Builders of small robots, pick-and-place axes and packaging machines need a compact motor that drives one axis and reports its own position. They have no room for a separate encoder, and after a power cut they can't make a homing run, so the angle and the count of whole turns must both survive. The product is a 400 W AC servo motor of the 200 V class with a built-in absolute encoder. The drive stands in a cabinet. It supplies three phases, earth, 5 V and a 3.6 V battery line, reads position over RS-485, and handles stopping; no holding brake is wanted.

The maker builds small electric motors. Its line does no shimming or matching of parts, and has one soldering station for stators. The factory cost should stay under 60 dollars.

| Item | Target or limit |
|---|---|
| Volume | 50,000 a year |
| Torque | 1.27 N·m rated at 3,000 rpm, 3.82 N·m peak |
| Top speed | 5,000 rpm |
| Shaft load | 245 N radial, 5 mm from the end; 74 N axial |
| Machine's seat | 60 mm square, 50 H7 bore, four M5 on a 70 mm circle, tightened from the motor's side (8.5 mm heads) |
| Shaft | 14 h6, ending 30 mm from the mounting face, M4 thread in its end |
| Length behind the face | 110 mm at most |
| Height from the axis, unplugged | 45 mm at most |
| Mass | 1.4 kg at most |
| Surroundings | 40 °C air, oil and water splash, IP65 with plugs fitted; mounted on a 250 x 250 x 6 mm aluminium plate |
| Insulation | class F (155 °C); 3 mm through air from live parts to earthed metal |
| Life at rated load | 15,000 h |
| Power plug | four contacts at 4 mm pitch, two M2 screws 16 mm apart |
| Encoder plug | six contacts in two rows, 1.8 mm pitch, and a shield |

---

**What the loads ask**

1. **Shaft load.** The bearings can stand about 64.5 mm apart, with the front one centred 7.5 mm behind the face. The 245 N then puts 245 × 97 / 64.5 = 368 N on the front bearing and 123 N on the rear one.

2. **Size of the active part.** The 60 mm square leaves room for a core of 55 mm outside and 32 mm in the bore. At 40 mm long, rated torque needs a shear of 1.27 / (2π × 0.016² × 0.04) = 20 kPa at the gap, which a well-cooled magnet motor can hold.

**Getting enough copper into 55 mm**

3. **Twelve separate teeth.** A one-piece core would be wound through its 2.1 mm slot openings. A 1.5 mm needle lane needs 0.75 mm on each side of the slot's middle, but the coils' inner turns come within 0.25 mm of it, so several turns would be lost. I split the core into twelve segments with a tongue and groove, and wind each in the open with 53 turns of 0.5 mm wire. Small segments also nest well in the strip, which helps the cost.

4. **Voltage and heat.** Four coils in series make a phase. I estimate 0.48 N·m/A hot and, with losses and saturation allowed for, 2.8 A at rated torque and 8.5 A at peak; the back EMF is 157 V at 5,000 rpm. A turn averages 100 mm, so a phase is about 2.7 Ω hot and the loss is 3 × 2.8² × 2.7 = 64 W. Epoxy fills the slots and coil ends to carry this to the frame. I expect the winding near 140 °C.

5. **Rotor.** Eight poles of NdFeB arcs sit on a laminated core, 0.4 mm inside the stator. Twelve teeth and eight poles cog every 15°, so the magnets form two rows offset by 7.5°. At 5,000 rpm a 3.9 g magnet pulls with 0.0039 × 0.0139 × 524² = 15 N. The 0.17 mm glass band then carries about 6 MPa.

**A body in slices**

6. **Extruded frame between two castings.** A single die-cast pot with 1° draft would lose 0.9 mm a side over 50.5 mm, all to be bored out. An extruded 6063 frame is straight. It shrinks onto the core with 0.09 mm of interference and takes its torque. The A380 flange and bracket carry the bearings.

7. **Four M3 x 70 tie screws.** At 1 N·m each gives about 1.7 kN. Friction at 31 mm radius holds 0.15 × 6,700 × 0.031 = 31 N·m against 3.82. Flutes at the corners leave 1 mm beside an M5 head along the frame.

8. **Bearings without shims.** The front 6202 is held both ways, by the shaft's collar and snap ring and by the flange's shoulder and circlip. The rear 6001 slides against a 40 N wave washer that takes up the length scatter. With 74 N and the washer both pulling forward, the front bearing's equivalent load is about 434 N; a 7.6 kN rating gives about 30,000 h at 3,000 rpm. Both have C3 clearance, because the k5 journals and warm shaft use up play.

9. **Shaft.** C45, ground. Bending peaks at the 13.6 mm relief ahead of the core: 123 × 53.5 / 247 = 27 MPa. A sharp groove's notch factor of 4 would make it 108 MPa, against a fatigue strength of about 250 MPa; peak torque adds only 8 MPa of shear.

**Bringing 200 V past earthed metal**

10. **An insulating slice for the power socket.** A socket in the metal frame would need an insulating insert anyway. A 9 mm thermoset band holds four moulded-in brass contacts and 24 funnels for the coil ends.

11. **One board for every stator joint.** Hand-joined leads would overload the single soldering station. A ring board takes 24 coil ends, four contacts and the earth tab together. With all four legs in a row at the plug's 4 mm pitch, the W and earth holes would lie 2.9 mm apart before their solder rings, and a tab hole at 22.3 mm radius would lie as near to two coil holes. So the outer two contacts have longer legs, and the tab's hole sits at 20.5 mm radius, which leaves 3.1 mm beside rings 0.25 mm wide. Between two coil leads the tab is 1.2 mm wide; at 2.4 mm it would pass them at 2.6 mm, and varnish and enamel are no substitute for the distance.

12. **A film hat over the bracket.** Coil joints end 2.0 mm from the bracket's floor, and the U hole lies 1.9 mm from its bearing boss. A floor 1 mm deeper would leave 2.3 mm of M2 thread and still leave the boss bare. A 0.25 mm PPSU film covers both. The shortest way from a coil end is now 1.9 + 1.4 = 3.3 mm.

**Position that survives a power cut**

13. **Encoder on the shaft itself.** A hub on a 1:10 taper carries a glass disc and a ring magnet. Two optical sensors half a turn apart cancel run-out in their mean. The magnet lets a battery-fed counter keep whole turns. The commutation zero is stored in a run against a master encoder, so the hub needs no key.

14. **Moulded cover.** A die-cast cover would need machining and tapping at the socket. Glass-filled PBT gives the pad and its holes straight from the mould, which serves the cost aim.

**Keeping splash out**

15. A lip seal runs on the shaft, O-rings seal both body registers and the encoder socket, glue seals frame to band, and a 1 mm FKM gasket is squeezed to 0.8 mm by stops in the cover.

**Making**

- Flange, bracket: die-cast A380, with drafted walls; fits turned, threads tapped, joint faces left bare for the earth bond.
- Frame: extruded with a constant outline and sawn; bore and rear lip turned, holes drilled and tapped.
- Band, end insulators (PPS), encoder housing (PPS), cover, socket: moulded. The band's fits and the housing's seat are cut afterwards.
- Laminations: stamped M400-50A, locked by dimples. Contacts, earth tab and socket shield: stamped brass; signal pins cut from brass wire.
- Slot liners and gasket: die-cut. Bracket film: thermoformed.
- Shaft, hub, balance rings: turned. Coils: wound. Both circuit boards: etched FR4.
- Bought: bearings, magnets, code disc, seals, rings, washers, screws, potting resin and banding tape.

**Cables**

Both sockets face up, at right angles to the shaft. Inside, seven AWG30 wires run with slack from the encoder socket to a plug on its board.

**Assembly and service**

1. Stack, insulate and wind the segments; close the ring, shrink on the frame, pot.
2. Screw on the earth tab, glue on the band with its board, solder, trim joints to 0.5 mm, varnish.
3. Press balance rings and cores on the shaft; bond and band the magnets, balance, press on the rear bearing.
4. Fit front bearing and circlip in the flange, then rotor and snap ring.
5. Guide the stator over the rotor. Add the bracket with film, washer and O-ring; tighten the tie screws.
6. Mount hub, encoder housing and board; run against a master encoder.
7. Connect and close the cover; press in the lip seal.

Four screws open the cover without disturbing the bearings. A new encoder needs a new zero run. The potted stator is replaced whole.

**Check against the brief**

- Volume: the tooling suits it, but the time to wind 600,000 coils a year isn't worked out.
- Torque, 5,000 rpm: to be tested; 157 V leaves 43 V under 200 V for the winding's resistance and inductance, a drop still to be calculated. Rated torque on a bright plate: missed, as the encoder board's 105 °C parts may bring the alarm just under rated load.
- Shaft load: met, 108 MPa with the notch against about 250 MPa.
- Machine's seat and shaft: met; 60 mm face, 50 h7 pilot, four 5.5 mm holes on 70 mm, 1 mm beside the heads along the frame; shaft 14 h6 x 30 with M4.
- Length: met, 98.3 of 110 mm. Height: met, 40.4 of 45 mm.
- Mass: 1.2 kg by estimate, to be weighed.
- IP65: to be tested.
- Class F: to be tested; 140 °C leaves 15 °C, and a bright plate less. Common FR4 is rated for 130 °C, so the connection board must change to a 155 °C laminate.
- 3 mm through air: as drawn, 3.3 mm to the bracket, 3.1 mm between solder rings on the board, and 3.1 mm from the coil leads to the earth tab under it. Not shown with tolerances: the tab's eye alone has 0.1 mm of play on its screw. They must be added up before release, and the tab narrowed if they take too much.
- Life: bearing fatigue met, about 30,000 h against 15,000 h. The lip seal's wear is to be tested. Grease, at about 20,000 h, is an estimate to be tested.
- Plugs: met; four contacts at 4 mm, M2 threads 16 mm apart; six pins at 1.8 mm and a shield.
- Angle and turns after a power cut: to be tested.
- No shims: met, the wave washer takes up the scatter. One soldering station for stators: open until the cycle time for 29 joints is known.
- Cost: not costed; due before release, against 60 dollars. Segments, ring board and moulded cover serve it.

Weak spots: the encoder board may reach 104 °C, and its plug is good for 105 °C. On a bright plate that radiates little, an alarm set at 105 °C on the board's thermistor may come just under rated load. To hold rated torque there, the plug and any other part of that board limited to 105 °C must give way to 125 °C types before release, at some cost, and the alarm must rise, but stay below 119 °C, where a winding 140 − 104 = 36 °C hotter reaches 155 °C. A run on a bright plate has to show whether rated torque holds below that, and the grease must be tested at the heat found there. Still to be worked out are a 125 °C plug that takes the seven AWG30 wires, the board's layout round it, and the rating of every other part there; the model has the plug and board parts limited to 105 °C. The band's wall is only 1.1 mm at the tie holes. The film thins to about 0.19 mm in forming. The optical sensors' pin order must be confirmed before the board is released.

design.py (build123d, millimetres) builds the pieces and their assembly, and ends with product, the parts list, where each made piece names the folder of its shop programs. Its other words: bodies: what moves as one, the first standing still; joins: how the copies of a body hold; joints: a tree, each at 0 in the pose drawn; after: joints that move first; flexible: thin and springy; order: each copy with the way it comes from, and how far; show: about six seconds of the product at work; stands: false if it is held, hung or bolted down; mounted: what a wall, door or bench holds; in_place: wound, tied or threaded where it sits; yearly: how many are made in a year; spec: the ratings, loads, sizes and flows of such a product; drives: what moves each axis; tools: tool points with their payload; harnesses: wires and cables with their ends, holds and runs, cut to length; tolerances: datums, sizes and fits that matter, by piece. Part 1 of 2:

FILE: design.py
"""60 mm AC servo motor, 400 W, 200 V class, with a built-in absolute encoder.

Pieces are built about the motor's axis, z, which points along the shaft to its free end; y is up.
"""
import math

from build123d import *


# Body outline
SQUARE = 60
FLUTE_AT = 19.5  # from the axis to a flute's wall; clears an M5 cap screw's head
FLUTE_R = 5
EDGE_R = 0.8
DRAFT = 1
FINE_DRAFT = 0.6
CORE_DRAFT = 3
LEAD_IN = 0.3

# Lengths of the sections, and their front faces measured from the flange face
FLANGE_L = 10.5
FRAME_L = 50.5
BAND_L = 9
BRACKET_L = 6
GASKET_GAP = 0.8
COVER_L = 21.5
FRAME_Z = -FLANGE_L
BAND_Z = FRAME_Z - FRAME_L
BRACKET_Z = BAND_Z - BAND_L
DECK_Z = BRACKET_Z - BRACKET_L
COVER_Z = DECK_Z - GASKET_GAP

# Screws
M2, M3, M4 = 2, 3, 4
M2_CLEAR, M3_CLEAR = 2.4, 3.4
TIE_AT = (-26.5, 16.5)
TIE_SEAT = 1.8
TIE_POCKET_R = 3.3
TIE_FACING = (3.1, 0.3)  # radius and depth of the bare, milled seat for the toothed washer
TOOTHED_T = 0.4
TIE_L = 70
COVER_SCREW_AT = (-15.5, 26)
COVER_SEAT = 15.5
COVER_POCKET_R = 3.8
COVER_SCREW_L = 22
TIP_POCKET = (3.8, 1)  # diameter and depth, in the band under each cover screw

# Front flange: 60 mm servo face, pilot 50 h7, four holes for M5 on PCD 70
PLATE_T = 6
PLATE_CORNERS_D = 80.5
PLATE_R = 2
PLATE_FILLET = 1
PILOT_D = 49.99
PILOT_H = 3
MOUNT_PCD = 70
MOUNT_D = 5.5
FACE_RECESS = (31, 45, 2)  # inner and outer diameter, depth
FLANGE_FLOOR = 3
FLANGE_ROOM_D = 49.6
FLANGE_RIB_T = 3
FRONT_BOSS_D = 41
FRONT_BOSS_L = 16
LOBE_CORE = (4, 7)  # diameter and depth
LOBE_CORE_AT = (-15.8, 26)
SPIGOT_D = 54.87  # f7 in the frame's H7 bore
SPIGOT_L = 4.2
SPIGOT_GROOVE = (53.4, 1.4, 1.3)  # floor diameter, width, land at the shoulder

# Bearings and seals
FRONT_BEARING = (15, 35, 11, 21.4)  # 6202: bore, outside, width, over the inner ring
REAR_BEARING = (12, 28, 8, 17.1)  # 6001
FRONT_BEARING_Z = -2
REAR_BEARING_Z = -68
FRONT_SEAT_D = FRONT_BEARING[1] + 0.02  # bonded, as warm aluminium lets a tight ring go
REAR_SEAT_D = REAR_BEARING[1] + 0.01  # H6, the ring slides
CREEP_GROOVE = (29.7, 1.3)  # diameter and width; its O-ring centres the rear ring and keeps it from creeping round
JOURNAL_FIT = 0.004  # k5
SNAP_GROOVE, SNAP_RING = (14.4, 1.3), (1.75, 1.2, 2)  # SW 15: diameter and width; depth, thickness and gap
CIRCLIP_GROOVE = (37, 1.6)  # DIN 472 for a 35 bore
CIRCLIP_T, CIRCLIP_LUG, CIRCLIP_B, CIRCLIP_HOLE, CIRCLIP_GAP = 1.5, 5.4, 3.4, 2.5, 6.8
WAVE_OD, WAVE_ID, WAVE_T, WAVE_H = 27.6, 23, 0.35, 1.4  # 40 N once it has taken up the bearings' play
SEAL_OD, SEAL_W, SEAL_Z, SEAL_STOP_D = 23, 3, 2.6, 21  # sealing ring G 15 x 23 x 3, its lip outward against oil and water
BEARING_RELIEF = (30, 0.5)  # diameter and depth: the shoulder meets the outer ring only
CORD = 1  # of the body's O-rings
FACE_GROOVE = (1.3, 0.8)  # width and depth for that cord
COLLAR_Z = FRONT_BEARING_Z - FRONT_BEARING[2]
SNAP_GROOVE_Z = FRONT_BEARING_Z + SNAP_RING[1] - SNAP_GROOVE[1]  # its rear wall; the front wall takes a push on the shaft

# Frame
FRAME_BORE = 54.91  # shrunk on the stator at 180 C; 0.04 of the fit is left at 105 C
FRAME_LIP_D, FRAME_LIP_L = 56.5, 1.5
LIP_SWELL = 0.07  # the lip grows so much as the frame shrinks on the stator
STATOR_STOP_D = 53.8  # the lip's bore, a shoulder for the stator
PLUG_SCREW_SPAN, PLUG_SCREW_BACK = 16, 1.8
PLUG_THREAD = (M2, 2.4, 1.6, 3)  # thread, its depth, tap drill, its depth: stops short of the bore

# Protective earth: a tab on the frame's bare end face, with a screw of its own
EARTH_R, EARTH_ANGLE = 29.8, 60
EARTH_THREAD = (M3, 6.5, 2.5, 8)  # thread, its depth, tap drill, its depth
EARTH_NOTCH = 6  # in the lip: takes the shrinking fixture's key, and then keeps the tab from turning
TAB_T, TAB_EYE, TAB_HOLE, TAB_W, TAB_TAIL_W = 0.5, 5.7, 3.2, 2.4, 1.2
TAB_RISER_R, TAB_TAIL_R, TAB_RISE = 26.5, 20.5, 4.9  # it steps over the resin to the board
TAB_WIDTHS = [(TAB_EYE, TAB_RISER_R + 2 * TAB_T), (TAB_W, TAB_RISER_R - 2.5 * TAB_T), (TAB_TAIL_W, 0)]  # each outward of that radius; narrow between two coil leads, 3 clear of them
EARTH_POCKET = (6.3, 3.6)  # width and depth in the band

# Terminal band and power socket
BAND_BORE, BAND_REAR_BORE = 51.4, 50
BAND_FLUTE_R = 1.5  # at both sides of the flat in its flutes' roots
BAND_GLUE = 0.04
BAND_SEAT_D, BAND_SEAT_L = FRAME_LIP_D + LIP_SWELL + BAND_GLUE, FRAME_LIP_L + 0.1
SHELF_AT, SHELF_T, SHELF_BORE = 5, 2.6, 42  # carries the board and encloses the contacts' legs
FUNNEL = (2.4, 0.7)  # mouth and throat: leads a coil's end into the board
REGISTER_D, REGISTER_L, REGISTER_PLAY = 53, 2.1, 0.04
POWER_MOUTH = (15.4, 4.6, 0.5)  # across, along, corner radius
POWER_KEY_D = 1.4  # the plug goes in one way
POWER_AT = 5.2  # behind the band's front face
POWER_DEPTH = 3.2
POWER_PITCH = 4
BLADE_T, BLADE_W, BLADE_TOP = 0.5, 1.2, 29.5
TAIL_W, TAIL_COVER = 0.8, 1
TAIL_Y, LONG_TAIL_Y = 20.5, 18  # the outer two legs are longer, which keeps live joints 3 from the earth joint
POWER_X = [(k - 1.5) * POWER_PITCH for k in range(4)]  # U, V, W, earth
POWER_TAILS = [(x, TAIL_Y if abs(x) < POWER_PITCH else LONG_TAIL_Y) for x in POWER_X]

# Connection board
RING_OD, RING_ID, RING_T = 49.6, 34, 1.6
RING_Z = BAND_Z - SHELF_AT - SHELF_T
LEAD_TRIM = 0.5  # the most that a lead or its solder stands out of the board
LEAD_END_Z = RING_Z - RING_T - LEAD_TRIM

# Rear bracket
BRACKET_ROOM_D, BRACKET_ROOM_L = 51, 2.7
REGISTER_DEPTH = 2.5  # its turned ledge carries the insulator's rim, under the band's spigot
REAR_BOSS_D, REAR_BOSS_DRAFT = 32.6, 5
REAR_FLOOR_T = 2.2
REAR_HOLE_D = 18
ENCODER_PILOT_D = 32
REAR_BOSS_H = REAR_BEARING_Z - BRACKET_Z
REAR_FLOOR = REAR_BOSS_H - REAR_BEARING[2] - WAVE_H
REAR_BOSS_END = REAR_FLOOR - REAR_FLOOR_T
CREEP_GROOVE_Z = REAR_BOSS_H - REAR_BEARING[2] / 2 - CREEP_GROOVE[1]  # its rear wall

# Bracket insulator: keeps every way from a live joint on the board to the earthed bracket over 3 long
FILM_T, FILM_R = 0.25, 0.8
FILM_OD = REGISTER_D - 0.4
FILM_PLAY, FILM_PROUD = 0.1, 1.2  # of its collar, round the bearing boss and beyond the boss's end
FILM_STEP = (42, 44, 0.5)  # top and foot diameter, height: clears the encoder screws' tips

# Encoder cover
COVER_SQUARE = 59.6
COVER_EDGE_R = 2
COVER_END_R = 1.5
COVER_WALL = 2
COVER_LOBE_R = 5.3
COVER_CORE_D, COVER_CORE_AT = 5, (-25.2, 15)  # cores the lobes that have no screw
GASKET_T, GASKET_WEB = 1, 3.2  # squeezed to GASKET_GAP
COVER_STOP_D, GASKET_NOTCH_R = 5.8, 3.2  # the screws draw four collars down on the bracket
PAD = (19, 16.5, 3)  # across, along, corner radius
PAD_AT = 11.7  # behind the cover's rim
PAD_TOP = 34.6
PAD_BORE = 9
PAD_CORD, PAD_GROOVE = 1.5, (2, 1.15)  # O-ring, and its groove's width and depth
PAD_PILOT = (1.9, 6.1)  # diameter and depth for ST2.2

# Encoder socket
SOCKET_PLATE = (18, 15.4, 1)
SOCKET_BLOCK = (16, 13, 5.8)
SOCKET_WALL = 1
SOCKET_SCREW_AT = (6.5, 5)
SOCKET_NOTCH_R = 2.3
SOCKET_GATE = (-2.5, 3.1, 3)  # the front wall is cut down for the plug's latch: from x, from the middle, depth
SOCKET_CATCH = (4, 0.55, 1.2, 0.3)  # the latch hooks under it: width, reach, height of its square face, land
SOCKET_KEY = (4.8, 1, 1.2)  # a rib that stops a reversed plug 0.8 above the pins: x, width, depth
SOCKET_SPIGOT = (PAD_BORE - 0.2, 2)
PIN_D, PIN_PITCH, PIN_TOP, PIN_TAIL = 0.8, 1.8, 5, 4
SHIELD = (6.6, 4.8, 5.6)
SHIELD_T, SHIELD_R, SHIELD_SEAM, SHIELD_TAIL_W = 0.25, 0.3, 0.2, 1
PINS_AT = [(i * PIN_PITCH, j * PIN_PITCH / 2) for i in (-1, 0, 1) for j in (-1, 1)]

# Stator: twelve bonded segments with one coil each
TEETH = 12
STATOR_OD, STATOR_BORE = 55, 32
SHEET, SHEETS = 0.5, 80
TOOTH_W, YOKE_Y, ROOT_R = 4.2, 24, 0.4
SHOE_W, SHOE_Y, NECK_Y = 6.4, 16.3, 16.8
TONGUE_R, TONGUE_AT, TONGUE_PLAY = 0.6, 26.2, 0.02
END_SHEETS, END_STEP = 4, 0.85  # at each end the slots are so much wider, for the insulator's skirt
DIMPLE_D, DIMPLE_H = 1, 0.25  # half-sheared; they lock the sheets into a stack in the die
TOOTH_DIMPLES = [(0, 19.5), (0, 25)]
KEY_GROOVE_R = 0.7  # the fixture's key lines one up with the frame's notch
LINER_T, LINER_PLAY, FLAP_PLAY, LINER_SHORT = 0.175, 0.1, 0.04, 0.4
CAP_T, CAP_OD, CAP_W, CAP_LIP = 0.8, 52, 12.4, 0.15  # end insulator
SKIRT_L, SKIRT_PLAY = END_SHEETS * SHEET - 0.1, 0.05  # lies under the liner: 2.1 of creepage from wire to core
OUTER_GUIDE = (10, 0.9, 3.6)  # width, thickness, height
INNER_GUIDE = (8, 16.98, 3.2)  # width, its coil face from the axis, height
GUIDE_BORE = 32.3
LEAD_GATE_AT, LEAD_GATE_W = (0.8, 24.8), 0.8  # the start lead comes down here, in a slot of the outer guide
WIRE_D, ENAMEL_D = 0.5, 0.566  # grade 2 at its largest, IEC 60317; the copper alone is drawn
TURNS, LAYERS, ROWS_A_LAYER = 53, 5, 12
ROW_PITCH, LAYER_PITCH, END_PITCH = 0.57, 0.495, 0.62  # layers nest in the slots, and cross at the coil's ends
COIL_X, COIL_Y = TOOTH_W / 2 + LINER_T + ROW_PITCH / 2, YOKE_Y - LINER_T - ROW_PITCH / 2  # the first turn's centre line
COIL_R, LEAD_R = CAP_T + 0.3, 0.6
LEAD_Y, LEAD_H = 23.2, 3.9  # both leads cross the coil's end so high, and stand up midway between the power contacts
RESIN_H, RESIN_BORE, RESIN_REAR_D = 4.4, 32.1, 50.9
STACK_L = SHEET * SHEETS  # stacked to height, within half a sheet
STACK_Z = BAND_Z + STACK_L
STACK_MID = BAND_Z + STACK_L / 2
COIL_START, COIL_FINISH = (POWER_PITCH, LEAD_Y), (-POWER_PITCH, LEAD_Y)
COIL_LEAD = BAND_Z - LEAD_END_Z

# Rotor: eight poles in two offset rows
POLES, ROW_OFFSET = 8, 7.5
CORE_OD, CORE_BORE = 25, 14
RIB_W, RIB_H = 0.8, 0.6
MAGNET_T, MAGNET_EDGE, MAGNET_ARC, MAGNET_GLUE = 2.9, 2.2, 40.5, 0.03
MAGNET_L = 19.7  # leaves 0.5 between the rows for the scatter of stack and magnets
ROTOR_OD = 31.2
BALANCE_D, BALANCE_T, BALANCE_PCD, BALANCE_HOLE = 29, 2.5, 21, 2.5
CORE_DIMPLES = 4  # those of the last sheet stand in the balance ring's holes
ROW_L = STACK_L / 2

# Shaft: end 14 h6 x 30
SHAFT_D, SHAFT_OUT, SHAFT_CHAMFER = 13.995, 30, 0.7
SEAL_RAMP = 0.7
COLLAR_D = 19
CORE_SEAT_D = CORE_BORE + 0.04  # its straight knurl, which carries the torque, is left undrawn
SHOULDER_D = 13.9
STUB_D, STUB_Z, STUB_L, STUB_TAPER = 8, -76.2, 5.2, 1 / 10  # the cone takes the encoder hub without play
RELIEF = (1, 0.2)  # width and depth at ground shoulders
END_THREAD = (M4, 15, 3.3, 18)  # thread, its depth, tap drill, its depth
HUB_THREAD = (M3, 8, 2.5, 10)
CORE_SEAT_Z = STACK_Z + BALANCE_T
CORE_SEAT_END = BAND_Z - BALANCE_T
SHAFT_END = STUB_Z - STUB_L

# Encoder; the hub's sizes run rearward from its face, which stands clear of the shaft's shoulder
HUB_D, HUB_BORE_L, HUB_CLEAR = 11.95, 5, 0.6
HUB_Z = STUB_Z - HUB_CLEAR
HUB_FLANGE_D, HUB_FLANGE_AT, HUB_FLANGE_T = 17, 3.6, 1.5
HUB_NOSE_D, HUB_NOSE_AT, HUB_POCKET_D = 7.9, 6.2, 6
DISC = (26, 12, 1)  # outside, hole, thickness
TURN_MAGNET = (12, 8, 3)
SHROUD_WALL, SHROUD_H, SHROUD_PLAY, SHROUD_EAR_D = 1.7, 9.3, 0.05, 5.4
SHROUD_BORE, SHROUD_SEAT_L = 31.6, 4  # as moulded, and the depth to which it is bored for the pilot
ENCODER_SCREW_R, ENCODER_SCREW_ANGLES = 19, (90, 215, 315)  # uneven, so that it fits one way
BOARD_OD, BOARD_ID, BOARD_T, BOARD_HOLE = 44, 13.5, 1.2, 2.2
BOARD_PEG_R, BOARD_PEG_ANGLES, BOARD_PEG_HOLE, BOARD_PEG_EAR = 18, (30, 160), 1.5, 3.4  # two pegs locate the sensors
BOARD_Z = DECK_Z - SHROUD_H
HUB_L = HUB_NOSE_AT + TURN_MAGNET[2]

ON_FLOOR = (Align.CENTER, Align.CENTER, Align.MIN)


def polar(radius, angle):
    return radius * math.cos(math.radians(angle)), radius * math.sin(math.radians(angle))


def swung(point, angle):
    return polar(math.hypot(*point), math.degrees(math.atan2(point[1], point[0])) + angle)


def four_corners(point):
    return [swung(point, 90 * k) for k in range(4)]


def both_sides(point):
    """One place beside each flute: this one, the next a quarter turn on, and their mirror images."""
    return [(side * x, y) for x, y in (point, swung(point, 90)) for side in (1, -1)]


def tooth_angle(k):
    return 360 / TEETH * k


def cone(z):
    """The diameter of the shaft's taper, and of the hub's bore, at z."""
    return STUB_D - (STUB_Z - z) * STUB_TAPER


def level(z):
    return Plane.XY.offset(z)


def topside(y, z):
    """A plane that looks up, its y pointing to the rear."""
    return Plane(origin=(0, y, z), x_dir=(1, 0, 0), z_dir=(0, 1, 0))


TIE_SCREWS = both_sides(TIE_AT)
COVER_SCREWS = both_sides(COVER_SCREW_AT)
LOBE_CORES = both_sides(LOBE_CORE_AT)
MOUNT_HOLES = four_corners(polar(MOUNT_PCD / 2, 45))
ENCODER_SCREWS = [polar(ENCODER_SCREW_R, angle) for angle in ENCODER_SCREW_ANGLES]
SOCKET_SCREWS = [(-side * SOCKET_SCREW_AT[0], side * SOCKET_SCREW_AT[1]) for side in (1, -1)]
BOARD_PEGS = [polar(BOARD_PEG_R, angle) for angle in BOARD_PEG_ANGLES]
EARTH_AT = polar(EARTH_R, EARTH_ANGLE)
COIL_LEADS = [swung(lead, tooth_angle(k)) for k in range(TEETH) for lead in (COIL_START, COIL_FINISH)]


def half_section(*points):
    """A face through (diameter, z) points, to be revolved about z."""
    with BuildSketch(Plane.XZ) as section:
        with BuildLine():
            Polyline(*[(d / 2, z) for d, z in points], close=True)
        make_face()
    return section.sketch


def drafted(sketch, plane, amount, taper):
    """The sketch on that plane, extruded up or down and narrowing as it goes."""
    with BuildPart() as prism:
        extrude(sketch, abs(amount), taper=taper)
        if amount < 0:
            mirror(about=Plane.XY, mode=Mode.REPLACE)
    return plane * prism.part


def circles(d, places=((0, 0),)):
    with BuildSketch() as rounds:
        with Locations(*places):
            Circle(d / 2)
    return rounds.sketch


def rounded_square(across, along, radius):
    with BuildSketch() as outline:
        RectangleRounded(across, along, radius)
    return outline.sketch


def folded(points, thickness, radius, side):
    """The section of a strip, one face of which follows the points."""
    with BuildSketch() as section:
        with BuildLine():
            FilletPolyline(*points, radius=radius)
            offset(amount=thickness, side=side)
        make_face()
    return section.sketch


def open_corner(at, radius, size=20):
    """A notch that is rounded about a screw at `at` and opens away from the origin."""
    with BuildSketch() as notch:
        with Locations(tuple(v + math.copysign(size / 2 - radius, v) for v in at)):
            RectangleRounded(size, size, radius)
    return notch.sketch


def fluted(square=SQUARE, edge=EDGE_R):
    """The body's outline: a square with a flute at each corner."""
    with BuildSketch() as outline:
        Rectangle(square, square)
        for at in four_corners((FLUTE_AT + FLUTE_R - (SQUARE - square) / 2,) * 2):
            add(open_corner(at, FLUTE_R), mode=Mode.SUBTRACT)
        fillet([v for v in outline.vertices() if max(abs(v.X), abs(v.Y)) > square / 2 - 0.01], edge)
    return outline.sketch


def cover_room(wall=COVER_WALL):
    """The cover's inside, which keeps the sealing line within all eight screws."""
    with BuildSketch() as room:
        Rectangle(COVER_SQUARE - 2 * wall, COVER_SQUARE - 2 * wall)
        for at in TIE_SCREWS + COVER_SCREWS:
            add(open_corner(at, COVER_LOBE_R + wall - COVER_WALL), mode=Mode.SUBTRACT)
        for at in four_corners((FLUTE_AT + FLUTE_R,) * 2):
            add(open_corner(at, FLUTE_R + wall + 0.3), mode=Mode.SUBTRACT)
        fillet(sharp_corners(room.sketch), 1)
    return room.sketch


def sharp_corners(sketch):
    def kinked(vertex):
        a, b = [e.tangent_at(0 if (e @ 0 - Vector(vertex)).length < 1e-4 else 1) for e in sketch.edges() if e.distance_to(vertex) < 1e-4]
        return a.cross(b).length > 0.01
    return [v for v in sketch.face().outer_wire().vertices() if kinked(v)]


# ---------------------------------------------------------------- housing

def flange_plate():
    with BuildSketch() as plate:
        Rectangle(SQUARE, SQUARE)
        Circle(PLATE_CORNERS_D / 2, mode=Mode.INTERSECT)
        fillet(plate.vertices(), PLATE_R)
    return plate.sketch


def make_front_flange():
    groove_d, groove_w, land = SPIGOT_GROOVE
    spigot_end = -FLANGE_L - SPIGOT_L
    with BuildPart() as flute:
        extrude(level(-FLANGE_L) * open_corner((FLUTE_AT + FLUTE_R,) * 2, FLUTE_R), FLANGE_L - PLATE_T, taper=2 * DRAFT)
        fillet(flute.edges().group_by(Axis.Z)[-1], PLATE_FILLET)
    with BuildPart() as room:
        lean = 2 * (FRONT_BOSS_L - FLANGE_FLOOR) * math.tan(math.radians(CORE_DRAFT))
        revolve(half_section((FRONT_BOSS_D, -FRONT_BOSS_L), (FRONT_BOSS_D + lean, -FLANGE_FLOOR), (FLANGE_ROOM_D - lean, -FLANGE_FLOOR), (FLANGE_ROOM_D, -FRONT_BOSS_L)), Axis.Z)
        fillet(room.edges().group_by(Axis.Z)[-1], 1)
        with BuildSketch(mode=Mode.PRIVATE) as ribs:
            with PolarLocations(FLANGE_ROOM_D / 2, 4):
                Rectangle(14, FLANGE_RIB_T)
        add(drafted(ribs.sketch, level(1 - FLANGE_FLOOR), FLANGE_FLOOR - FLANGE_L, CORE_DRAFT), mode=Mode.SUBTRACT)
    with BuildPart() as flange:
        add(drafted(flange_plate(), Plane.XY, -FLANGE_L, DRAFT))
        sides = Shell([f for f in flange.faces() if abs(f.normal_at().Z) < 0.5])
        with PolarLocations(0, 4):
            add(flute.part, mode=Mode.SUBTRACT)
        fillet([e for e in flange.edges() if 0.1 - FLANGE_L < (e @ 0.5).Z < 0.1 - PLATE_T and sides.distance_to(e @ 0.5) < 0.01], EDGE_R)
        # pilot, with its cored face
        revolve(half_section((0, 0), (PILOT_D, 0), (PILOT_D, PILOT_H - LEAD_IN), (PILOT_D - 2 * LEAD_IN, PILOT_H), (0, PILOT_H)), Axis.Z)
        inner, outer, deep = FACE_RECESS
        revolve(half_section((inner, PILOT_H), (inner + deep, PILOT_H - deep), (outer - deep, PILOT_H - deep), (outer, PILOT_H)), Axis.Z, mode=Mode.SUBTRACT)
        fillet(flange.edges().filter_by_position(Axis.Z, PILOT_H - deep - 0.01, PILOT_H - deep + 0.01), 1)
        # spigot with its O-ring groove, and the bearing boss
        revolve(half_section(
            (0, -FLANGE_L), (SPIGOT_D, -FLANGE_L), (SPIGOT_D, -FLANGE_L - land), (groove_d, -FLANGE_L - land),
            (groove_d, -FLANGE_L - land - groove_w), (SPIGOT_D, -FLANGE_L - land - groove_w), (SPIGOT_D, spigot_end + LEAD_IN),
            (SPIGOT_D - 2 * LEAD_IN, spigot_end), (FRONT_BOSS_D + 2, spigot_end), (FRONT_BOSS_D + 2, -FRONT_BOSS_L), (0, -FRONT_BOSS_L)), Axis.Z)
        add(room.part, mode=Mode.SUBTRACT)
        # seal bore, bearing seat and circlip groove
        (clip_d, clip_w), (relief_d, relief) = CIRCLIP_GROOVE, BEARING_RELIEF
        revolve(half_section(
            (0, PILOT_H), (SEAL_OD + 2 * LEAD_IN, PILOT_H), (SEAL_OD, PILOT_H - LEAD_IN), (SEAL_OD, SEAL_Z - SEAL_W), (SEAL_STOP_D, SEAL_Z - SEAL_W),
            (SEAL_STOP_D, FRONT_BEARING_Z + relief), (relief_d, FRONT_BEARING_Z + relief), (relief_d, FRONT_BEARING_Z), (FRONT_SEAT_D, FRONT_BEARING_Z),
            (FRONT_SEAT_D, COLLAR_Z), (clip_d, COLLAR_Z), (clip_d, COLLAR_Z - clip_w), (FRONT_SEAT_D, COLLAR_Z - clip_w),
            (FRONT_SEAT_D, LEAD_IN - FRONT_BOSS_L), (FRONT_SEAT_D + 2 * LEAD_IN, -FRONT_BOSS_L), (0, -FRONT_BOSS_L)), Axis.Z, mode=Mode.SUBTRACT)
        add(drafted(circles(LOBE_CORE[0], LOBE_CORES), level(-FLANGE_L), LOBE_CORE[1], CORE_DRAFT + 1), mode=Mode.SUBTRACT)
        with Locations(*MOUNT_HOLES):
            Hole(MOUNT_D / 2)
        with Locations(*TIE_SCREWS):
            Hole(M3 / 2)
    return flange.part


def earth_way(width, reach, radius):
    """A channel along the earth tab, from the axis out to reach."""
    with BuildSketch() as channel:
        with Locations(Location((0, 0, 0), (0, 0, EARTH_ANGLE))):
            Rectangle(reach, width, align=(Align.MIN, Align.CENTER))
        fillet(channel.vertices().sort_by_distance((0, 0, 0))[2:], radius - 0.01)
    return channel.sketch


def make_frame():
    end = -FRAME_L - FRAME_LIP_L
    thread, tapped, drill, drilled = PLUG_THREAD
    with BuildPart() as frame:
        extrude(fluted(), -FRAME_L)
        revolve(half_section((0, -FRAME_L), (FRAME_LIP_D, -FRAME_L), (FRAME_LIP_D, end + LEAD_IN), (FRAME_LIP_D - 2 * LEAD_IN, end), (0, end)), Axis.Z)
        revolve(half_section(
            (0, 0), (FRAME_BORE + 2 * LEAD_IN, 0), (FRAME_BORE, -3 * LEAD_IN), (FRAME_BORE, -FRAME_L),
            (STATOR_STOP_D, -FRAME_L), (STATOR_STOP_D, end), (0, end)), Axis.Z, mode=Mode.SUBTRACT)
        extrude(level(end) * earth_way(EARTH_NOTCH, EARTH_R + EARTH_NOTCH / 2, EARTH_NOTCH / 2), FRAME_LIP_L, mode=Mode.SUBTRACT)
        for d, deep in (EARTH_THREAD[:2], EARTH_THREAD[2:]):
            extrude(level(-FRAME_L) * circles(d, [EARTH_AT]), deep, mode=Mode.SUBTRACT)
        with Locations(*TIE_SCREWS):
            Hole(M3_CLEAR / 2)
        with Locations(topside(SQUARE / 2, PLUG_SCREW_BACK - FRAME_L)):
            with GridLocations(PLUG_SCREW_SPAN, 0, 2, 1):
                CounterBoreHole(drill / 2, thread / 2, tapped, drilled)  # for the power plug's screws
    return frame.part


def make_earth_tab():
    """The eye lies on z = 0; x points out from the motor's axis, z to the rear."""
    top, tail = BAND_Z - TOOTHED_T - LEAD_END_Z, TAB_TAIL_R - TAB_T / 2
    outer = [(EARTH_R + TAB_EYE / 2, 0), (TAB_RISER_R - TAB_T, 0), (TAB_RISER_R - TAB_T, TAB_RISE), (tail, TAB_RISE), (tail, top)]
    inner = [(tail + TAB_T, top), (tail + TAB_T, TAB_RISE + TAB_T), (TAB_RISER_R, TAB_RISE + TAB_T), (TAB_RISER_R, TAB_T), (outer[0][0], TAB_T)]
    with BuildPart() as tab:
        with BuildSketch(Plane.XZ) as side:
            Polygon(*reversed(outer + inner), align=None)
            for corners, radius in (([outer[1], inner[2], outer[3]], 2 * TAB_T), ([inner[1], outer[2], inner[3]], TAB_T)):
                fillet([side.vertices().sort_by_distance((*at, 0))[0] for at in corners], radius)
        extrude(amount=TAB_EYE, both=True)
        with BuildSketch():
            with Locations((EARTH_R, 0)):
                Circle(TAB_EYE / 2)
                for width, start in TAB_WIDTHS:
                    Rectangle(EARTH_R - start, width, align=(Align.MAX, Align.CENTER))
                Circle(TAB_HOLE / 2, mode=Mode.SUBTRACT)
        extrude(amount=top, mode=Mode.INTERSECT)
    return tab.part


def make_power_contact(tail_y=TAIL_Y):
    """A flat blade, its leg cranked into the shelf: y is up as in the motor, x points to the rear."""
    tail = BAND_Z - POWER_AT - LEAD_END_Z
    half, low, high, floor = BLADE_W / 2, -TAIL_W / 2, BLADE_TOP - tail_y, SQUARE / 2 - POWER_DEPTH - tail_y
    with BuildPart() as contact:
        with BuildSketch() as blank:
            Polygon((half, low), (tail, low), (tail, -low), (3 * half, -low), (3 * half, floor - BLADE_W), (half, floor),
                    (half, high), (-half, high), (-half, floor), (half, floor - BLADE_W), align=None)
            fillet(blank.vertices(), 0.3)
        extrude(amount=BLADE_T)
    return contact.part


def make_long_power_contact():
    """For U and earth, the outer two."""
    return make_power_contact(LONG_TAIL_Y)


CONTACT_PLACES = [Location((x - BLADE_T / 2, y, -POWER_AT), (0, 90, 0)) for x, y in POWER_TAILS]
INNER_PLACES, OUTER_PLACES = CONTACT_PLACES[1:3], CONTACT_PLACES[::3]


def band_outline():
    """The body's outline, with a flat in the root of each flute."""
    flat, far = FLUTE_AT + FLUTE_R * (2 - math.sqrt(2)), SQUARE
    with BuildSketch() as outline:
        Rectangle(SQUARE, SQUARE)
        with PolarLocations(0, 4):
            Polygon((flat, FLUTE_AT), (far, FLUTE_AT), (FLUTE_AT, far), (FLUTE_AT, flat), align=None, mode=Mode.SUBTRACT)
        fillet([v for v in outline.vertices() if max(abs(v.X), abs(v.Y)) < flat + 0.01], BAND_FLUTE_R)
        fillet(sharp_corners(outline.sketch), EDGE_R)
    return outline.sketch


def earth_pockets():
    """Room in the band for the earth screw's head and for the tab."""
    (wide, deep), narrow = EARTH_POCKET, TAB_W + 0.6
    with BuildPart() as room:
        add(drafted(earth_way(wide, EARTH_R + wide / 2, wide / 2), Plane.XY, -deep, DRAFT))
        add(drafted(earth_way(narrow, TAB_RISER_R + 0.4, 0.4), Plane.XY, -TOOTHED_T - TAB_RISE - TAB_T - 0.3, DRAFT))
        add(drafted(earth_way(narrow - 0.4, TAB_TAIL_R + 1.2, 0.4), Plane.XY, -SHELF_AT - SHELF_T, DRAFT))
    return room.part


def lead_funnels():
    with BuildPart() as funnels:
        with Locations(*[(*at, -SHELF_AT - SHELF_T) for at in COIL_LEADS]):
            Cone(FUNNEL[1] / 2, FUNNEL[0] / 2, SHELF_T, align=ON_FLOOR)
    return funnels.part


def make_terminal_band():
    end, floor = -BAND_L - REGISTER_L, -SHELF_AT - SHELF_T
    lean = 2 * SHELF_AT * math.tan(math.radians(DRAFT))
    spigot = REGISTER_D - REGISTER_PLAY
    contact, long_contact, pockets, funnels = make_power_contact(), make_long_power_contact(), earth_pockets(), lead_funnels()
    with BuildPart() as band:
        add(drafted(band_outline(), Plane.XY, -BAND_L, FINE_DRAFT))
        revolve(half_section((0, -BAND_L), (spigot, -BAND_L), (spigot, end + LEAD_IN), (spigot - LEAD_IN, end), (0, end)), Axis.Z)
        revolve(half_section(
            (0, 0), (BAND_SEAT_D + LEAD_IN, 0), (BAND_SEAT_D, -LEAD_IN), (BAND_SEAT_D, -BAND_SEAT_L),
            (BAND_BORE + lean, -BAND_SEAT_L), (BAND_BORE, -SHELF_AT), (0, -SHELF_AT)), Axis.Z, mode=Mode.SUBTRACT)
        revolve(half_section((0, floor), (BAND_REAR_BORE, floor), (BAND_REAR_BORE + lean, end), (0, end)), Axis.Z, mode=Mode.SUBTRACT)
        with BuildSketch(mode=Mode.PRIVATE) as opening:  # flattened where the shelf takes in the contacts
            Circle(SHELF_BORE / 2)
            with Locations((0, LONG_TAIL_Y - TAIL_COVER)):
                Rectangle(SHELF_BORE, SHELF_BORE, align=(Align.CENTER, Align.MIN), mode=Mode.SUBTRACT)
        add(drafted(opening.sketch, level(-SHELF_AT), -SHELF_T, DRAFT), mode=Mode.SUBTRACT)
        add([funnels, pockets], mode=Mode.SUBTRACT)
        add(drafted(rounded_square(*POWER_MOUTH), topside(SQUARE / 2, -POWER_AT), -POWER_DEPTH, DRAFT), mode=Mode.SUBTRACT)
        key = circles(POWER_KEY_D, [(POWER_PITCH, POWER_MOUTH[1] / 2)])
        add(drafted(key, topside(SQUARE / 2 - POWER_DEPTH, -POWER_AT), POWER_DEPTH - 0.6, DRAFT))
        add(drafted(circles(M3_CLEAR + 0.2, TIE_SCREWS), level(-BAND_L), BAND_L, FINE_DRAFT), mode=Mode.SUBTRACT)
        add(drafted(circles(TIP_POCKET[0], COVER_SCREWS), level(-BAND_L), TIP_POCKET[1], CORE_DRAFT), mode=Mode.SUBTRACT)
        with Locations(*INNER_PLACES):
            add(contact, mode=Mode.SUBTRACT)
        with Locations(*OUTER_PLACES):
            add(long_contact, mode=Mode.SUBTRACT)
    return band.part


def rear_boss(z):
    """The diameter of the bracket's bearing boss at z."""
    return REAR_BOSS_D + 2 * (REAR_BOSS_H - z) * math.tan(math.radians(REAR_BOSS_DRAFT))


def make_rear_bracket():
    groove_d, groove_h = REGISTER_D + 2 * FACE_GROOVE[0], FACE_GROOVE[1]
    with BuildPart() as bracket:
        add(drafted(fluted(), Plane.XY, -BRACKET_L, DRAFT))
        revolve(half_section(
            (0, 0), (groove_d, 0), (groove_d, -groove_h), (REGISTER_D, -groove_h), (REGISTER_D, -REGISTER_DEPTH),
            (BRACKET_ROOM_D, -REGISTER_DEPTH), (BRACKET_ROOM_D - 1, -BRACKET_ROOM_L), (0, -BRACKET_ROOM_L)), Axis.Z, mode=Mode.SUBTRACT)
        # bearing boss in front, encoder pilot behind
        revolve(half_section(
            (0, REAR_BOSS_H), (REAR_BOSS_D, REAR_BOSS_H), (rear_boss(-BRACKET_ROOM_L), -BRACKET_ROOM_L), (ENCODER_PILOT_D, -BRACKET_L),
            (ENCODER_PILOT_D, REAR_BOSS_END + LEAD_IN), (ENCODER_PILOT_D - 2 * LEAD_IN, REAR_BOSS_END), (0, REAR_BOSS_END)), Axis.Z)
        fillet(bracket.edges().filter_by_position(Axis.Z, -BRACKET_ROOM_L - 0.01, 0.01 - BRACKET_ROOM_L).sort_by(SortBy.RADIUS)[0], 0.8)
        revolve(half_section(
            (0, REAR_BOSS_H), (REAR_SEAT_D + 2 * LEAD_IN, REAR_BOSS_H), (REAR_SEAT_D, REAR_BOSS_H - LEAD_IN), (REAR_SEAT_D, REAR_FLOOR),
            (REAR_HOLE_D, REAR_FLOOR), (REAR_HOLE_D, REAR_BOSS_END), (0, REAR_BOSS_END)), Axis.Z, mode=Mode.SUBTRACT)
        extrude(level(CREEP_GROOVE_Z) * circles(CREEP_GROOVE[0]), CREEP_GROOVE[1], mode=Mode.SUBTRACT)
        for at in TIE_SCREWS:
            extrude(level(-BRACKET_L) * open_corner(at, TIE_POCKET_R + 0.2), BRACKET_L - TIE_SEAT - TIE_FACING[1], taper=CORE_DRAFT, mode=Mode.SUBTRACT)
            extrude(level(-TIE_SEAT) * open_corner(at, TIE_FACING[0]), -TIE_FACING[1], mode=Mode.SUBTRACT)
        with Locations(*TIE_SCREWS):
            Hole(M3_CLEAR / 2)
        with Locations(*COVER_SCREWS):
            Hole(M3 / 2)
        with Locations(*ENCODER_SCREWS):
            Hole(M2 / 2)
    return bracket.part


def film_line(high=REGISTER_DEPTH + REAR_BOSS_H + FILM_PROUD):
    """(radius, z) along the insulator's face toward the bracket: in from the rim, over the step and up the collar."""
    top_d, foot_d, step = FILM_STEP
    collar = [(rear_boss(z - REGISTER_DEPTH) + FILM_PLAY, z) for z in (step, high)]
    return [(d / 2, z) for d, z in [(FILM_OD, 0), (foot_d, 0), (top_d, step), *collar]]


def make_bracket_insulator():
    with BuildPart() as insulator:
        revolve(Plane.XZ * folded(film_line(), FILM_T, FILM_R, Side.RIGHT), Axis.Z)
    return insulator.part


def gasket_outline():
    with BuildSketch() as outline:
        add(fluted(COVER_SQUARE, COVER_EDGE_R))
        for at in COVER_SCREWS:
            add(open_corner(at, GASKET_NOTCH_R), mode=Mode.SUBTRACT)
        fillet(sharp_corners(outline.sketch), EDGE_R)
    return outline.sketch


def make_cover_gasket():
    with BuildPart() as gasket:
        with BuildSketch():
            add(gasket_outline())
            add(cover_room(GASKET_WEB), mode=Mode.SUBTRACT)
        extrude(amount=GASKET_T / 2, both=True)
    return gasket.part


def make_encoder_cover():
    pad_foot = COVER_SQUARE / 2 - COVER_WALL + 0.2
    top = topside(PAD_TOP, -PAD_AT)
    with BuildPart() as cover:
        add(drafted(fluted(COVER_SQUARE, COVER_EDGE_R), Plane.XY, -COVER_L, DRAFT))
        fillet(cover.edges().group_by(Axis.Z)[0], COVER_END_R)
        add(drafted(rounded_square(*PAD), topside(pad_foot, -PAD_AT), PAD_TOP - pad_foot, DRAFT))
        fillet(cover.edges().group_by(Axis.Y)[-1], 0.4)
        add(drafted(cover_room(), Plane.XY, COVER_WALL - COVER_L, DRAFT), mode=Mode.SUBTRACT)
        for at in COVER_SCREWS:
            add(drafted(open_corner(at, COVER_POCKET_R), level(-COVER_L), COVER_L - COVER_SEAT, DRAFT), mode=Mode.SUBTRACT)
        add(drafted(circles(COVER_STOP_D, COVER_SCREWS), Plane.XY, GASKET_GAP, CORE_DRAFT))
        add(drafted(circles(M3_CLEAR + 0.3, COVER_SCREWS), level(GASKET_GAP), -COVER_SEAT - 1, FINE_DRAFT), mode=Mode.SUBTRACT)
        add(drafted(circles(COVER_CORE_D, both_sides(COVER_CORE_AT)), Plane.XY, COVER_WALL - COVER_L, DRAFT), mode=Mode.SUBTRACT)
        add(drafted(circles(PAD_BORE), top, pad_foot - PAD_TOP - COVER_WALL, FINE_DRAFT), mode=Mode.SUBTRACT)
        with BuildSketch(top):
            Circle(PAD_BORE / 2 + PAD_GROOVE[0])
        extrude(amount=-PAD_GROOVE[1], mode=Mode.SUBTRACT)
        with BuildSketch(top):  # two take the socket's screws, two core the corners
            with GridLocations(2 * SOCKET_SCREW_AT[0], 2 * SOCKET_SCREW_AT[1], 2, 2):
                Circle(PAD_PILOT[0] / 2)
        extrude(amount=-PAD_PILOT[1], mode=Mode.SUBTRACT)
    return cover.part


# ---------------------------------------------------------------- encoder socket (z is up from the pad)

def make_signal_contact():
    with BuildPart() as pin:
        with Locations((0, 0, -PIN_TAIL)):
            Cylinder(PIN_D / 2, PIN_TAIL + PIN_TOP, align=ON_FLOOR)
        chamfer(pin.edges().filter_by(GeomType.CIRCLE), 0.1)
    return pin.part


def make_socket_shield():
    across, along, high = SHIELD
    with BuildPart() as shield:
        with BuildSketch():
            RectangleRounded(across, along, SHIELD_R + SHIELD_T)
            RectangleRounded(across - 2 * SHIELD_T, along - 2 * SHIELD_T, SHIELD_R, mode=Mode.SUBTRACT)
            with Locations((-across / 2, 0)):
                Rectangle(1, SHIELD_SEAM, mode=Mode.SUBTRACT)
        extrude(amount=high)
        with BuildSketch():  # solder tail
            with Locations(((across - SHIELD_T) / 2, 0)):
                Rectangle(SHIELD_T, SHIELD_TAIL_W)
        extrude(amount=-PIN_TAIL)
    return shield.part


def socket_outline(inset=0):
    with BuildSketch() as outline:
        Rectangle(SOCKET_BLOCK[0] - 2 * inset, SOCKET_BLOCK[1] - 2 * inset)
        for at in SOCKET_SCREWS:
            add(open_corner(at, SOCKET_NOTCH_R + inset), mode=Mode.SUBTRACT)
        fillet(sharp_corners(outline.sketch), 0.4 if inset else 0.8)
    return outline.sketch


def make_encoder_socket():
    across, along, plate = SOCKET_PLATE
    (catch_w, reach, under, land), (key_x, key_w, key_deep) = SOCKET_CATCH, SOCKET_KEY
    wall = -SOCKET_BLOCK[1] / 2
    shield, pin = make_socket_shield(), make_signal_contact()
    with BuildPart() as socket:
        with BuildSketch():
            RectangleRounded(across, along, PAD[2] - 0.5)
        extrude(amount=plate, taper=2 * DRAFT)
        extrude(level(plate) * socket_outline(), SOCKET_BLOCK[2] - plate, taper=FINE_DRAFT)
        add(drafted(socket_outline(SOCKET_WALL), level(SOCKET_BLOCK[2]), plate - SOCKET_BLOCK[2], FINE_DRAFT), mode=Mode.SUBTRACT)
        with Locations((SOCKET_GATE[0], -SOCKET_GATE[1], SOCKET_BLOCK[2])):
            Box(across, along, SOCKET_GATE[2], align=(Align.MIN, Align.MAX, Align.MAX), mode=Mode.SUBTRACT)
        with Locations((0, wall, 0)):  # the plate is open under the catch, for the hook and for the mould's steel
            Box(catch_w + 1, along, plate, align=(Align.CENTER, Align.MAX, Align.MIN), mode=Mode.SUBTRACT)
        with BuildSketch(Plane.YZ):
            Polygon((wall - reach, under), (wall + 0.1, under), (wall + 0.1, SOCKET_BLOCK[2] - SOCKET_GATE[2]), (wall - reach, under + land), align=None)
        extrude(amount=catch_w / 2, both=True)
        with BuildSketch(level(plate)):
            with Locations((key_x, -wall - SOCKET_WALL / 2)):
                RectangleRounded(key_w, key_deep + SOCKET_WALL / 2, 0.3, align=(Align.CENTER, Align.MAX))
        extrude(amount=SOCKET_BLOCK[2] - plate, taper=FINE_DRAFT)
        spigot, deep = SOCKET_SPIGOT
        revolve(half_section((0, 0), (spigot, 0), (spigot, LEAD_IN - deep), (spigot - 2 * LEAD_IN, -deep), (0, -deep)), Axis.Z)
        with Locations(*SOCKET_SCREWS):
            Hole(M2_CLEAR / 2)
        add(shield, mode=Mode.SUBTRACT)
        with Locations(*PINS_AT):
            add(pin, mode=Mode.SUBTRACT)
    return socket.part


# ---------------------------------------------------------------- stator (one tooth, on +y)

def segment_outline(step=0):
    """Tooth and yoke. With a step, the slots are so much wider and the tooth has no shoe."""
    half, flank, yoke = 180 / TEETH, TOOTH_W / 2 - step, YOKE_Y + step
    tip = flank if step else SHOE_W / 2
    side = [(tip, STATOR_BORE / 2 - 1), *([] if step else [(tip, SHOE_Y), (flank, NECK_Y)]), (flank, yoke),
            (yoke * math.tan(math.radians(half)), yoke), polar(STATOR_OD, 90 - half)]
    with BuildSketch() as blank:
        Polygon(*side, *[(-x, y) for x, y in reversed(side)], align=None)
        fillet([v for v in blank.vertices() if abs(abs(v.X) - flank) < 0.01 and v.Y > SHOE_Y], ROOT_R)
        Circle(STATOR_OD / 2, mode=Mode.INTERSECT)
        Circle(STATOR_BORE / 2, mode=Mode.SUBTRACT)
        fillet([v for v in blank.vertices() if abs(abs(v.X) - tip) < 0.01 and v.Y < NECK_Y], SHEET / 2)
        with Locations(polar(TONGUE_AT, 90 + half)):
            Circle(TONGUE_R)
        with PolarLocations(TONGUE_AT, 1, 90 - half):
            Circle(TONGUE_R + TONGUE_PLAY, mode=Mode.SUBTRACT)
        with Locations((0, STATOR_OD / 2)):
            Circle(KEY_GROOVE_R, mode=Mode.SUBTRACT)
    return blank.sketch


def dimpled(outline, places):
    with BuildPart() as lamination:
        extrude(outline, SHEET)
        extrude(level(SHEET) * circles(DIMPLE_D, places), DIMPLE_H)
        extrude(circles(DIMPLE_D, places), DIMPLE_H, mode=Mode.SUBTRACT)
    return lamination.part


def make_stator_lamination():
    return dimpled(segment_outline(), TOOTH_DIMPLES)


def make_end_lamination():
    with BuildSketch() as blank:
        add(segment_outline(END_STEP))
        with PolarLocations(TONGUE_AT, 1, 90 - 180 / TEETH):  # the groove runs out into the wider slot
            Rectangle(2, 2 * (TONGUE_R + TONGUE_PLAY), align=(Align.MAX, Align.CENTER), mode=Mode.SUBTRACT)
    return dimpled(blank.sketch, TOOTH_DIMPLES)


def liner_line():
    """The liner's outer face: over the shoe, up the tooth, along the yoke, and back down the slot's middle."""
    half = math.radians(180 / TEETH)
    neck = Vector(TOOTH_W / 2, NECK_Y)
    fold = Vector(YOKE_Y * math.tan(half) - FLAP_PLAY / math.cos(half), YOKE_Y)
    shoe, flap = (Vector(SHOE_W / 2, SHOE_Y) - neck).normalized(), Vector(-math.sin(half), -math.cos(half))
    meet = neck + shoe * ((fold - neck).cross(flap).Z / shoe.cross(flap).Z)
    return [meet - shoe * LINER_SHORT, neck, Vector(neck.X, YOKE_Y), fold, meet - flap * LINER_SHORT]


def make_slot_liner():
    """Wraps the coil's +x side; turned end for end, the other. Its flap is folded down after winding, so two films part the phases."""
    with BuildPart() as liner:
        extrude(folded(liner_line(), LINER_T, ROOT_R, Side.RIGHT), STACK_L / 2 - LINER_PLAY, both=True)
    return liner.part


def yoke_plate():
    with BuildSketch() as plate:
        with Locations((0, YOKE_Y)):
            Rectangle(CAP_W, CAP_OD, align=(Align.CENTER, Align.MIN))
        Circle(CAP_OD / 2, mode=Mode.INTERSECT)
    return plate.sketch


def outer_guide():
    with BuildSketch() as guide:
        with Locations((0, YOKE_Y)):
            Rectangle(*OUTER_GUIDE[:2], align=(Align.CENTER, Align.MIN))
    return guide.sketch


def inner_guide():
    with BuildSketch() as guide:
        Rectangle(*INNER_GUIDE[:2], align=(Align.CENTER, Align.MIN))
        Circle(GUIDE_BORE / 2, mode=Mode.SUBTRACT)
    return guide.sketch


def insulator_skirt():
    with BuildSketch() as skirt:
        add(segment_outline())
        add(segment_outline(END_STEP - SKIRT_PLAY), mode=Mode.SUBTRACT)
        Circle(GUIDE_BORE / 2 + 0.15, mode=Mode.SUBTRACT)
        Rectangle(CAP_W - 0.2, 2 * (YOKE_Y + END_STEP), mode=Mode.INTERSECT)
    return skirt.sketch

def make_end_insulator():
    with BuildPart() as insulator:
        with BuildSketch(Plane.XZ.offset(-NECK_Y)) as saddle:  # rounds the tooth's edges for the wire
            Rectangle(TOOTH_W + 2 * CAP_LIP, CAP_T, align=(Align.CENTER, Align.MIN))
            fillet(saddle.vertices().group_by(Axis.Y)[-1], CAP_T - 0.05)
        extrude(amount=NECK_Y - YOKE_Y - OUTER_GUIDE[1] / 2)
        extrude(yoke_plate(), CAP_T, taper=FINE_DRAFT)
        extrude(outer_guide(), OUTER_GUIDE[2], taper=FINE_DRAFT)
        extrude(inner_guide(), INNER_GUIDE[2], taper=FINE_DRAFT)
        extrude(insulator_skirt(), SKIRT_L, dir=(0, 0, -1))
        with BuildSketch(level(CAP_T)):
            with Locations(LEAD_GATE_AT):
                Rectangle(LEAD_GATE_W, 2)
        extrude(amount=OUTER_GUIDE[2], taper=-FINE_DRAFT, mode=Mode.SUBTRACT)
        extrude(circles(DIMPLE_D + 0.1, TOOTH_DIMPLES), DIMPLE_H + 0.05, mode=Mode.SUBTRACT)
    return insulator.part


def coil_straights():
    """(layer, y) of each straight round the tooth. A layer's first and last rows are one straight short, which leaves room to climb."""
    straights = []
    for layer in range(LAYERS):
        rows = [COIL_Y - (row + layer % 2 / 2) * ROW_PITCH for row in range(ROWS_A_LAYER - layer % 2)]
        straights += [(layer, y) for y in rows[::(-1) ** layer] for _ in range(4)][1:-1]
    return straights[:4 * TURNS - 1]


def winding():
    """(corner, bend radius, move to the next row in that bend), from the tip of the start lead to that of the finish lead."""
    straights, turns, (gate_x, gate_y) = coil_straights(), [], LEAD_GATE_AT
    for n, ((layer, y), (next_layer, next_y)) in enumerate(zip(straights, straights[1:])):
        slot, end = (next_layer, layer) if n % 2 else (layer, next_layer)
        side, front = [(1, 1), (-1, 1), (-1, -1), (1, -1)][n % 4]
        corner = Vector(side * (COIL_X + slot * LAYER_PITCH), y, front * (STACK_L / 2 + COIL_R + end * END_PITCH))
        turns.append((corner, COIL_R + (next_layer if layer % 2 else layer) * LAYER_PITCH, Vector(0, next_y - y, 0)))
    lead = lambda radius, *way: [(Vector(x, y, -STACK_L / 2 - high), radius, Vector()) for x, y, high in way]
    start = lead(LEAD_R, (*COIL_START, COIL_LEAD), (*COIL_START, LEAD_H), (COIL_START[0], gate_y, LEAD_H),
                 (gate_x, gate_y, LEAD_H), (gate_x, gate_y, COIL_R), (gate_x, COIL_Y, COIL_R))
    finish = lead(LEAD_R, (corner.X, corner.Y, 0), (corner.X, corner.Y - ROW_PITCH, LEAD_H), (*COIL_FINISH, LEAD_H), (*COIL_FINISH, COIL_LEAD))
    return [*start, *lead(COIL_R, (COIL_X, COIL_Y, COIL_R)), *turns, *finish]


def wire_legs():
    corners = winding()
    return [after - corner - move for (corner, _, move), (after, *_) in zip(corners, corners[1:])]


def crossover(corner, radius, move, heading, onward, ease=0.08):
    """A quarter helix round the corner, eased into the straights before and after it."""
    points = [corner + heading * (sine - radius) + onward * (radius - cosine) + move * angle / 90 for angle in range(0, 91, 15) for cosine, sine in [polar(radius, angle)]]
    helix = Edge.make_spline(points)
    helix = helix.trim(ease / helix.length, 1 - ease / helix.length)
    return [Edge.make_spline([points[0] - heading * ease, helix @ 0], [heading, helix % 0], scale=False), helix,
            Edge.make_spline([helix @ 1, points[-1] + onward * ease], [helix % 1, onward], scale=False)]


def wire_path():
    corners, legs = winding(), [leg.normalized() for leg in wire_legs()]
    path, tip = [], corners[0][0]
    for (corner, radius, move), heading, onward in zip(corners[1:], legs, legs[1:]):
        back = radius * math.tan(math.radians(heading.get_angle(onward)) / 2)
        bend = crossover(corner, radius, move, heading, onward) if move.length else [Edge.make_tangent_arc(corner - heading * back, heading, corner + onward * back)]
        path += [Edge.make_line(tip, bend[0] @ 0), *bend]
        tip = bend[-1] @ 1
    return [*path, Edge.make_line(tip, corners[-1][0])]


def make_coil():
    path = wire_path()
    with BuildPart() as coil:
        with BuildSketch(Plane(path[0] @ 0)):
            Circle(WIRE_D / 2)
        sweep(path=Wire(path))
    return coil.part


def coil_loop(layer):
    """The outline round that layer of wire, seen along the tooth."""
    grow = layer * LAYER_PITCH + ENAMEL_D / 2
    with BuildSketch() as loop:
        RectangleRounded(2 * (COIL_X + grow), STACK_L + 2 * (COIL_R + layer * END_PITCH) + ENAMEL_D, grow)
    return loop.sketch


def make_encapsulation():
    # Cast under vacuum, so it also fills the slots; it is drawn round the coil ends and in the slot openings only
    end, (top, last_y) = STACK_L / 2, coil_straights()[-1]
    with BuildPart() as wound:
        extrude(level(end) * yoke_plate(), CAP_T)
        extrude(level(end) * outer_guide(), OUTER_GUIDE[2])
        extrude(level(end) * inner_guide(), INNER_GUIDE[2])
        mirror(about=Plane.XY)
        for layer, y in ((top - 1, NECK_Y), (top, last_y - ROW_PITCH)):
            extrude(Plane.XZ.offset(-YOKE_Y) * coil_loop(layer), YOKE_Y - y)
        with BuildSketch(level(-end)):  # the leads' ways
            for way in ([COIL_START, LEAD_GATE_AT], [COIL_FINISH, (-COIL_X - top * LAYER_PITCH, last_y - ROW_PITCH)]):
                xs, ys = [p[0] for p in way], [p[1] for p in way]
                with Locations(((min(xs) + max(xs)) / 2, (min(ys) + max(ys)) / 2)):
                    Rectangle(max(xs) - min(xs) + 0.7, max(ys) - min(ys) + 0.7)
        extrude(amount=-LEAD_H - 0.3)
        extrude(level(-end) * circles(WIRE_D + 0.04, [COIL_START, COIL_FINISH]), -RESIN_H)
    with BuildPart() as resin:
        revolve(half_section((RESIN_BORE, end), (FRAME_BORE, end), (FRAME_BORE, end + RESIN_H), (RESIN_BORE, end + RESIN_H)), Axis.Z)
        revolve(half_section((RESIN_BORE, -end), (RESIN_REAR_D, -end), (RESIN_REAR_D, -end - RESIN_H), (RESIN_BORE, -end - RESIN_H)), Axis.Z)
        with BuildSketch():
            with PolarLocations(RESIN_BORE / 2 + 0.2, TEETH, 180 / TEETH):
                Rectangle(0.3, 1.2)
        extrude(amount=end, both=True)
        with PolarLocations(0, TEETH):
            add(wound.part, mode=Mode.SUBTRACT)
    return resin.part


def make_connection_board():
    """Its top faces the rear, so its x runs against the motor's."""
    with BuildPart() as board:
        with BuildSketch():
            Circle(RING_OD / 2)
            Circle(RING_ID / 2, mode=Mode.SUBTRACT)
            for places, drill in ring_holes():
                with Locations(*[(-x, y) for x, y in places]):
                    Circle(drill / 2, mode=Mode.SUBTRACT)
        extrude(amount=RING_T)
    return board.part


def ring_holes():
    # Their solder rings are 0.25 wide, and 3 is left between live and earthed ones
    return [(COIL_LEADS, FUNNEL[1] + 0.1), (POWER_TAILS, 1.1), ([polar(TAB_TAIL_R, EARTH_ANGLE)], 1.6)]


# ---------------------------------------------------------------- rotor

def shaft_outline():
    """(diameter, z) from the output end to the encoder end."""
    front, rear = FRONT_BEARING[0] + JOURNAL_FIT, REAR_BEARING[0] + JOURNAL_FIT
    return [
        (SHAFT_D - 2 * SHAFT_CHAMFER, SHAFT_OUT), (SHAFT_D, SHAFT_OUT - SHAFT_CHAMFER), (SHAFT_D, PILOT_H), (front, PILOT_H - SEAL_RAMP),
        (front, COLLAR_Z), (COLLAR_D, COLLAR_Z), (COLLAR_D, CORE_SEAT_Z), (CORE_SEAT_D, CORE_SEAT_Z), (CORE_SEAT_D, CORE_SEAT_END),
        (SHOULDER_D, CORE_SEAT_END - 1), (SHOULDER_D, REAR_BEARING_Z), (rear, REAR_BEARING_Z), (rear, STUB_Z + LEAD_IN), (rear - 2 * LEAD_IN, STUB_Z),
        (STUB_D, STUB_Z), (cone(SHAFT_END + LEAD_IN), SHAFT_END + LEAD_IN), (cone(SHAFT_END) - 2 * LEAD_IN, SHAFT_END)]


def shaft_reliefs():
    """(floor diameter, z of the rear edge) of the groove at each shoulder."""
    wide, deep = RELIEF
    seats = [(FRONT_BEARING[0], COLLAR_Z), (CORE_BORE, CORE_SEAT_Z - wide), (REAR_BEARING[0], REAR_BEARING_Z - wide), (STUB_D, STUB_Z - wide)]
    return [(d - 2 * deep, z) for d, z in seats]


def make_shaft():
    with BuildPart() as shaft:
        revolve(half_section((0, SHAFT_OUT), *shaft_outline(), (0, SHAFT_END)), Axis.Z)
        for d, z in shaft_reliefs():
            revolve(half_section((d, z), (d + 1, z), (d + 1, z + RELIEF[0]), (d, z + RELIEF[0])), Axis.Z, mode=Mode.SUBTRACT)
        with Locations((0, 0, SNAP_GROOVE_Z)):
            add(plain_ring(COLLAR_D, *SNAP_GROOVE), mode=Mode.SUBTRACT)
        for (thread, tapped, drill, drilled), z, way in ((END_THREAD, SHAFT_OUT, -1), (HUB_THREAD, SHAFT_END, 1)):  # tapped centres, DIN 332-D
            revolve(half_section(
                (0, z), (thread + 1, z), (thread, z + way * 0.5 / math.tan(math.radians(30))), (thread, z + way * tapped), (drill, z + way * tapped),
                (drill, z + way * drilled), (0, z + way * (drilled + 0.3 * drill))), Axis.Z, mode=Mode.SUBTRACT)
    return shaft.part


def core_dimples():
    return [polar(BALANCE_PCD / 2, 360 / CORE_DIMPLES * k) for k in range(CORE_DIMPLES)]


def make_rotor_lamination():
    with BuildSketch() as blank:
        Circle(CORE_OD / 2)
        with PolarLocations(CORE_OD / 2, POLES, 180 / POLES):
            Rectangle(2 * RIB_H, RIB_W)
        fillet([v for v in blank.vertices() if Vector(v).length > CORE_OD / 2 + RIB_H], SHEET / 2)
        Circle(CORE_BORE / 2, mode=Mode.SUBTRACT)
    return dimpled(blank.sketch, core_dimples())


def make_magnet():
    seat, half = CORE_OD / 2 + MAGNET_GLUE, MAGNET_ARC / 2
    with BuildPart() as magnet:
        with BuildSketch():
            with BuildLine():
                inner = ThreePointArc(polar(seat, -half), (seat, 0), polar(seat, half))
                outer = ThreePointArc(polar(seat + MAGNET_EDGE, -half), (seat + MAGNET_T, 0), polar(seat + MAGNET_EDGE, half))
                Line(inner @ 0, outer @ 0)
                Line(inner @ 1, outer @ 1)
            make_face()
        extrude(amount=MAGNET_L)
    return magnet.part


def plain_ring(outside, hole, length):
    with BuildPart() as ring:
        with BuildSketch():
            Circle(outside / 2)
            Circle(hole / 2, mode=Mode.SUBTRACT)
        extrude(amount=length)
    return ring.part


def make_magnet_band():
    return plain_ring(ROTOR_OD, CORE_OD + 2 * (MAGNET_GLUE + MAGNET_T), STACK_L)
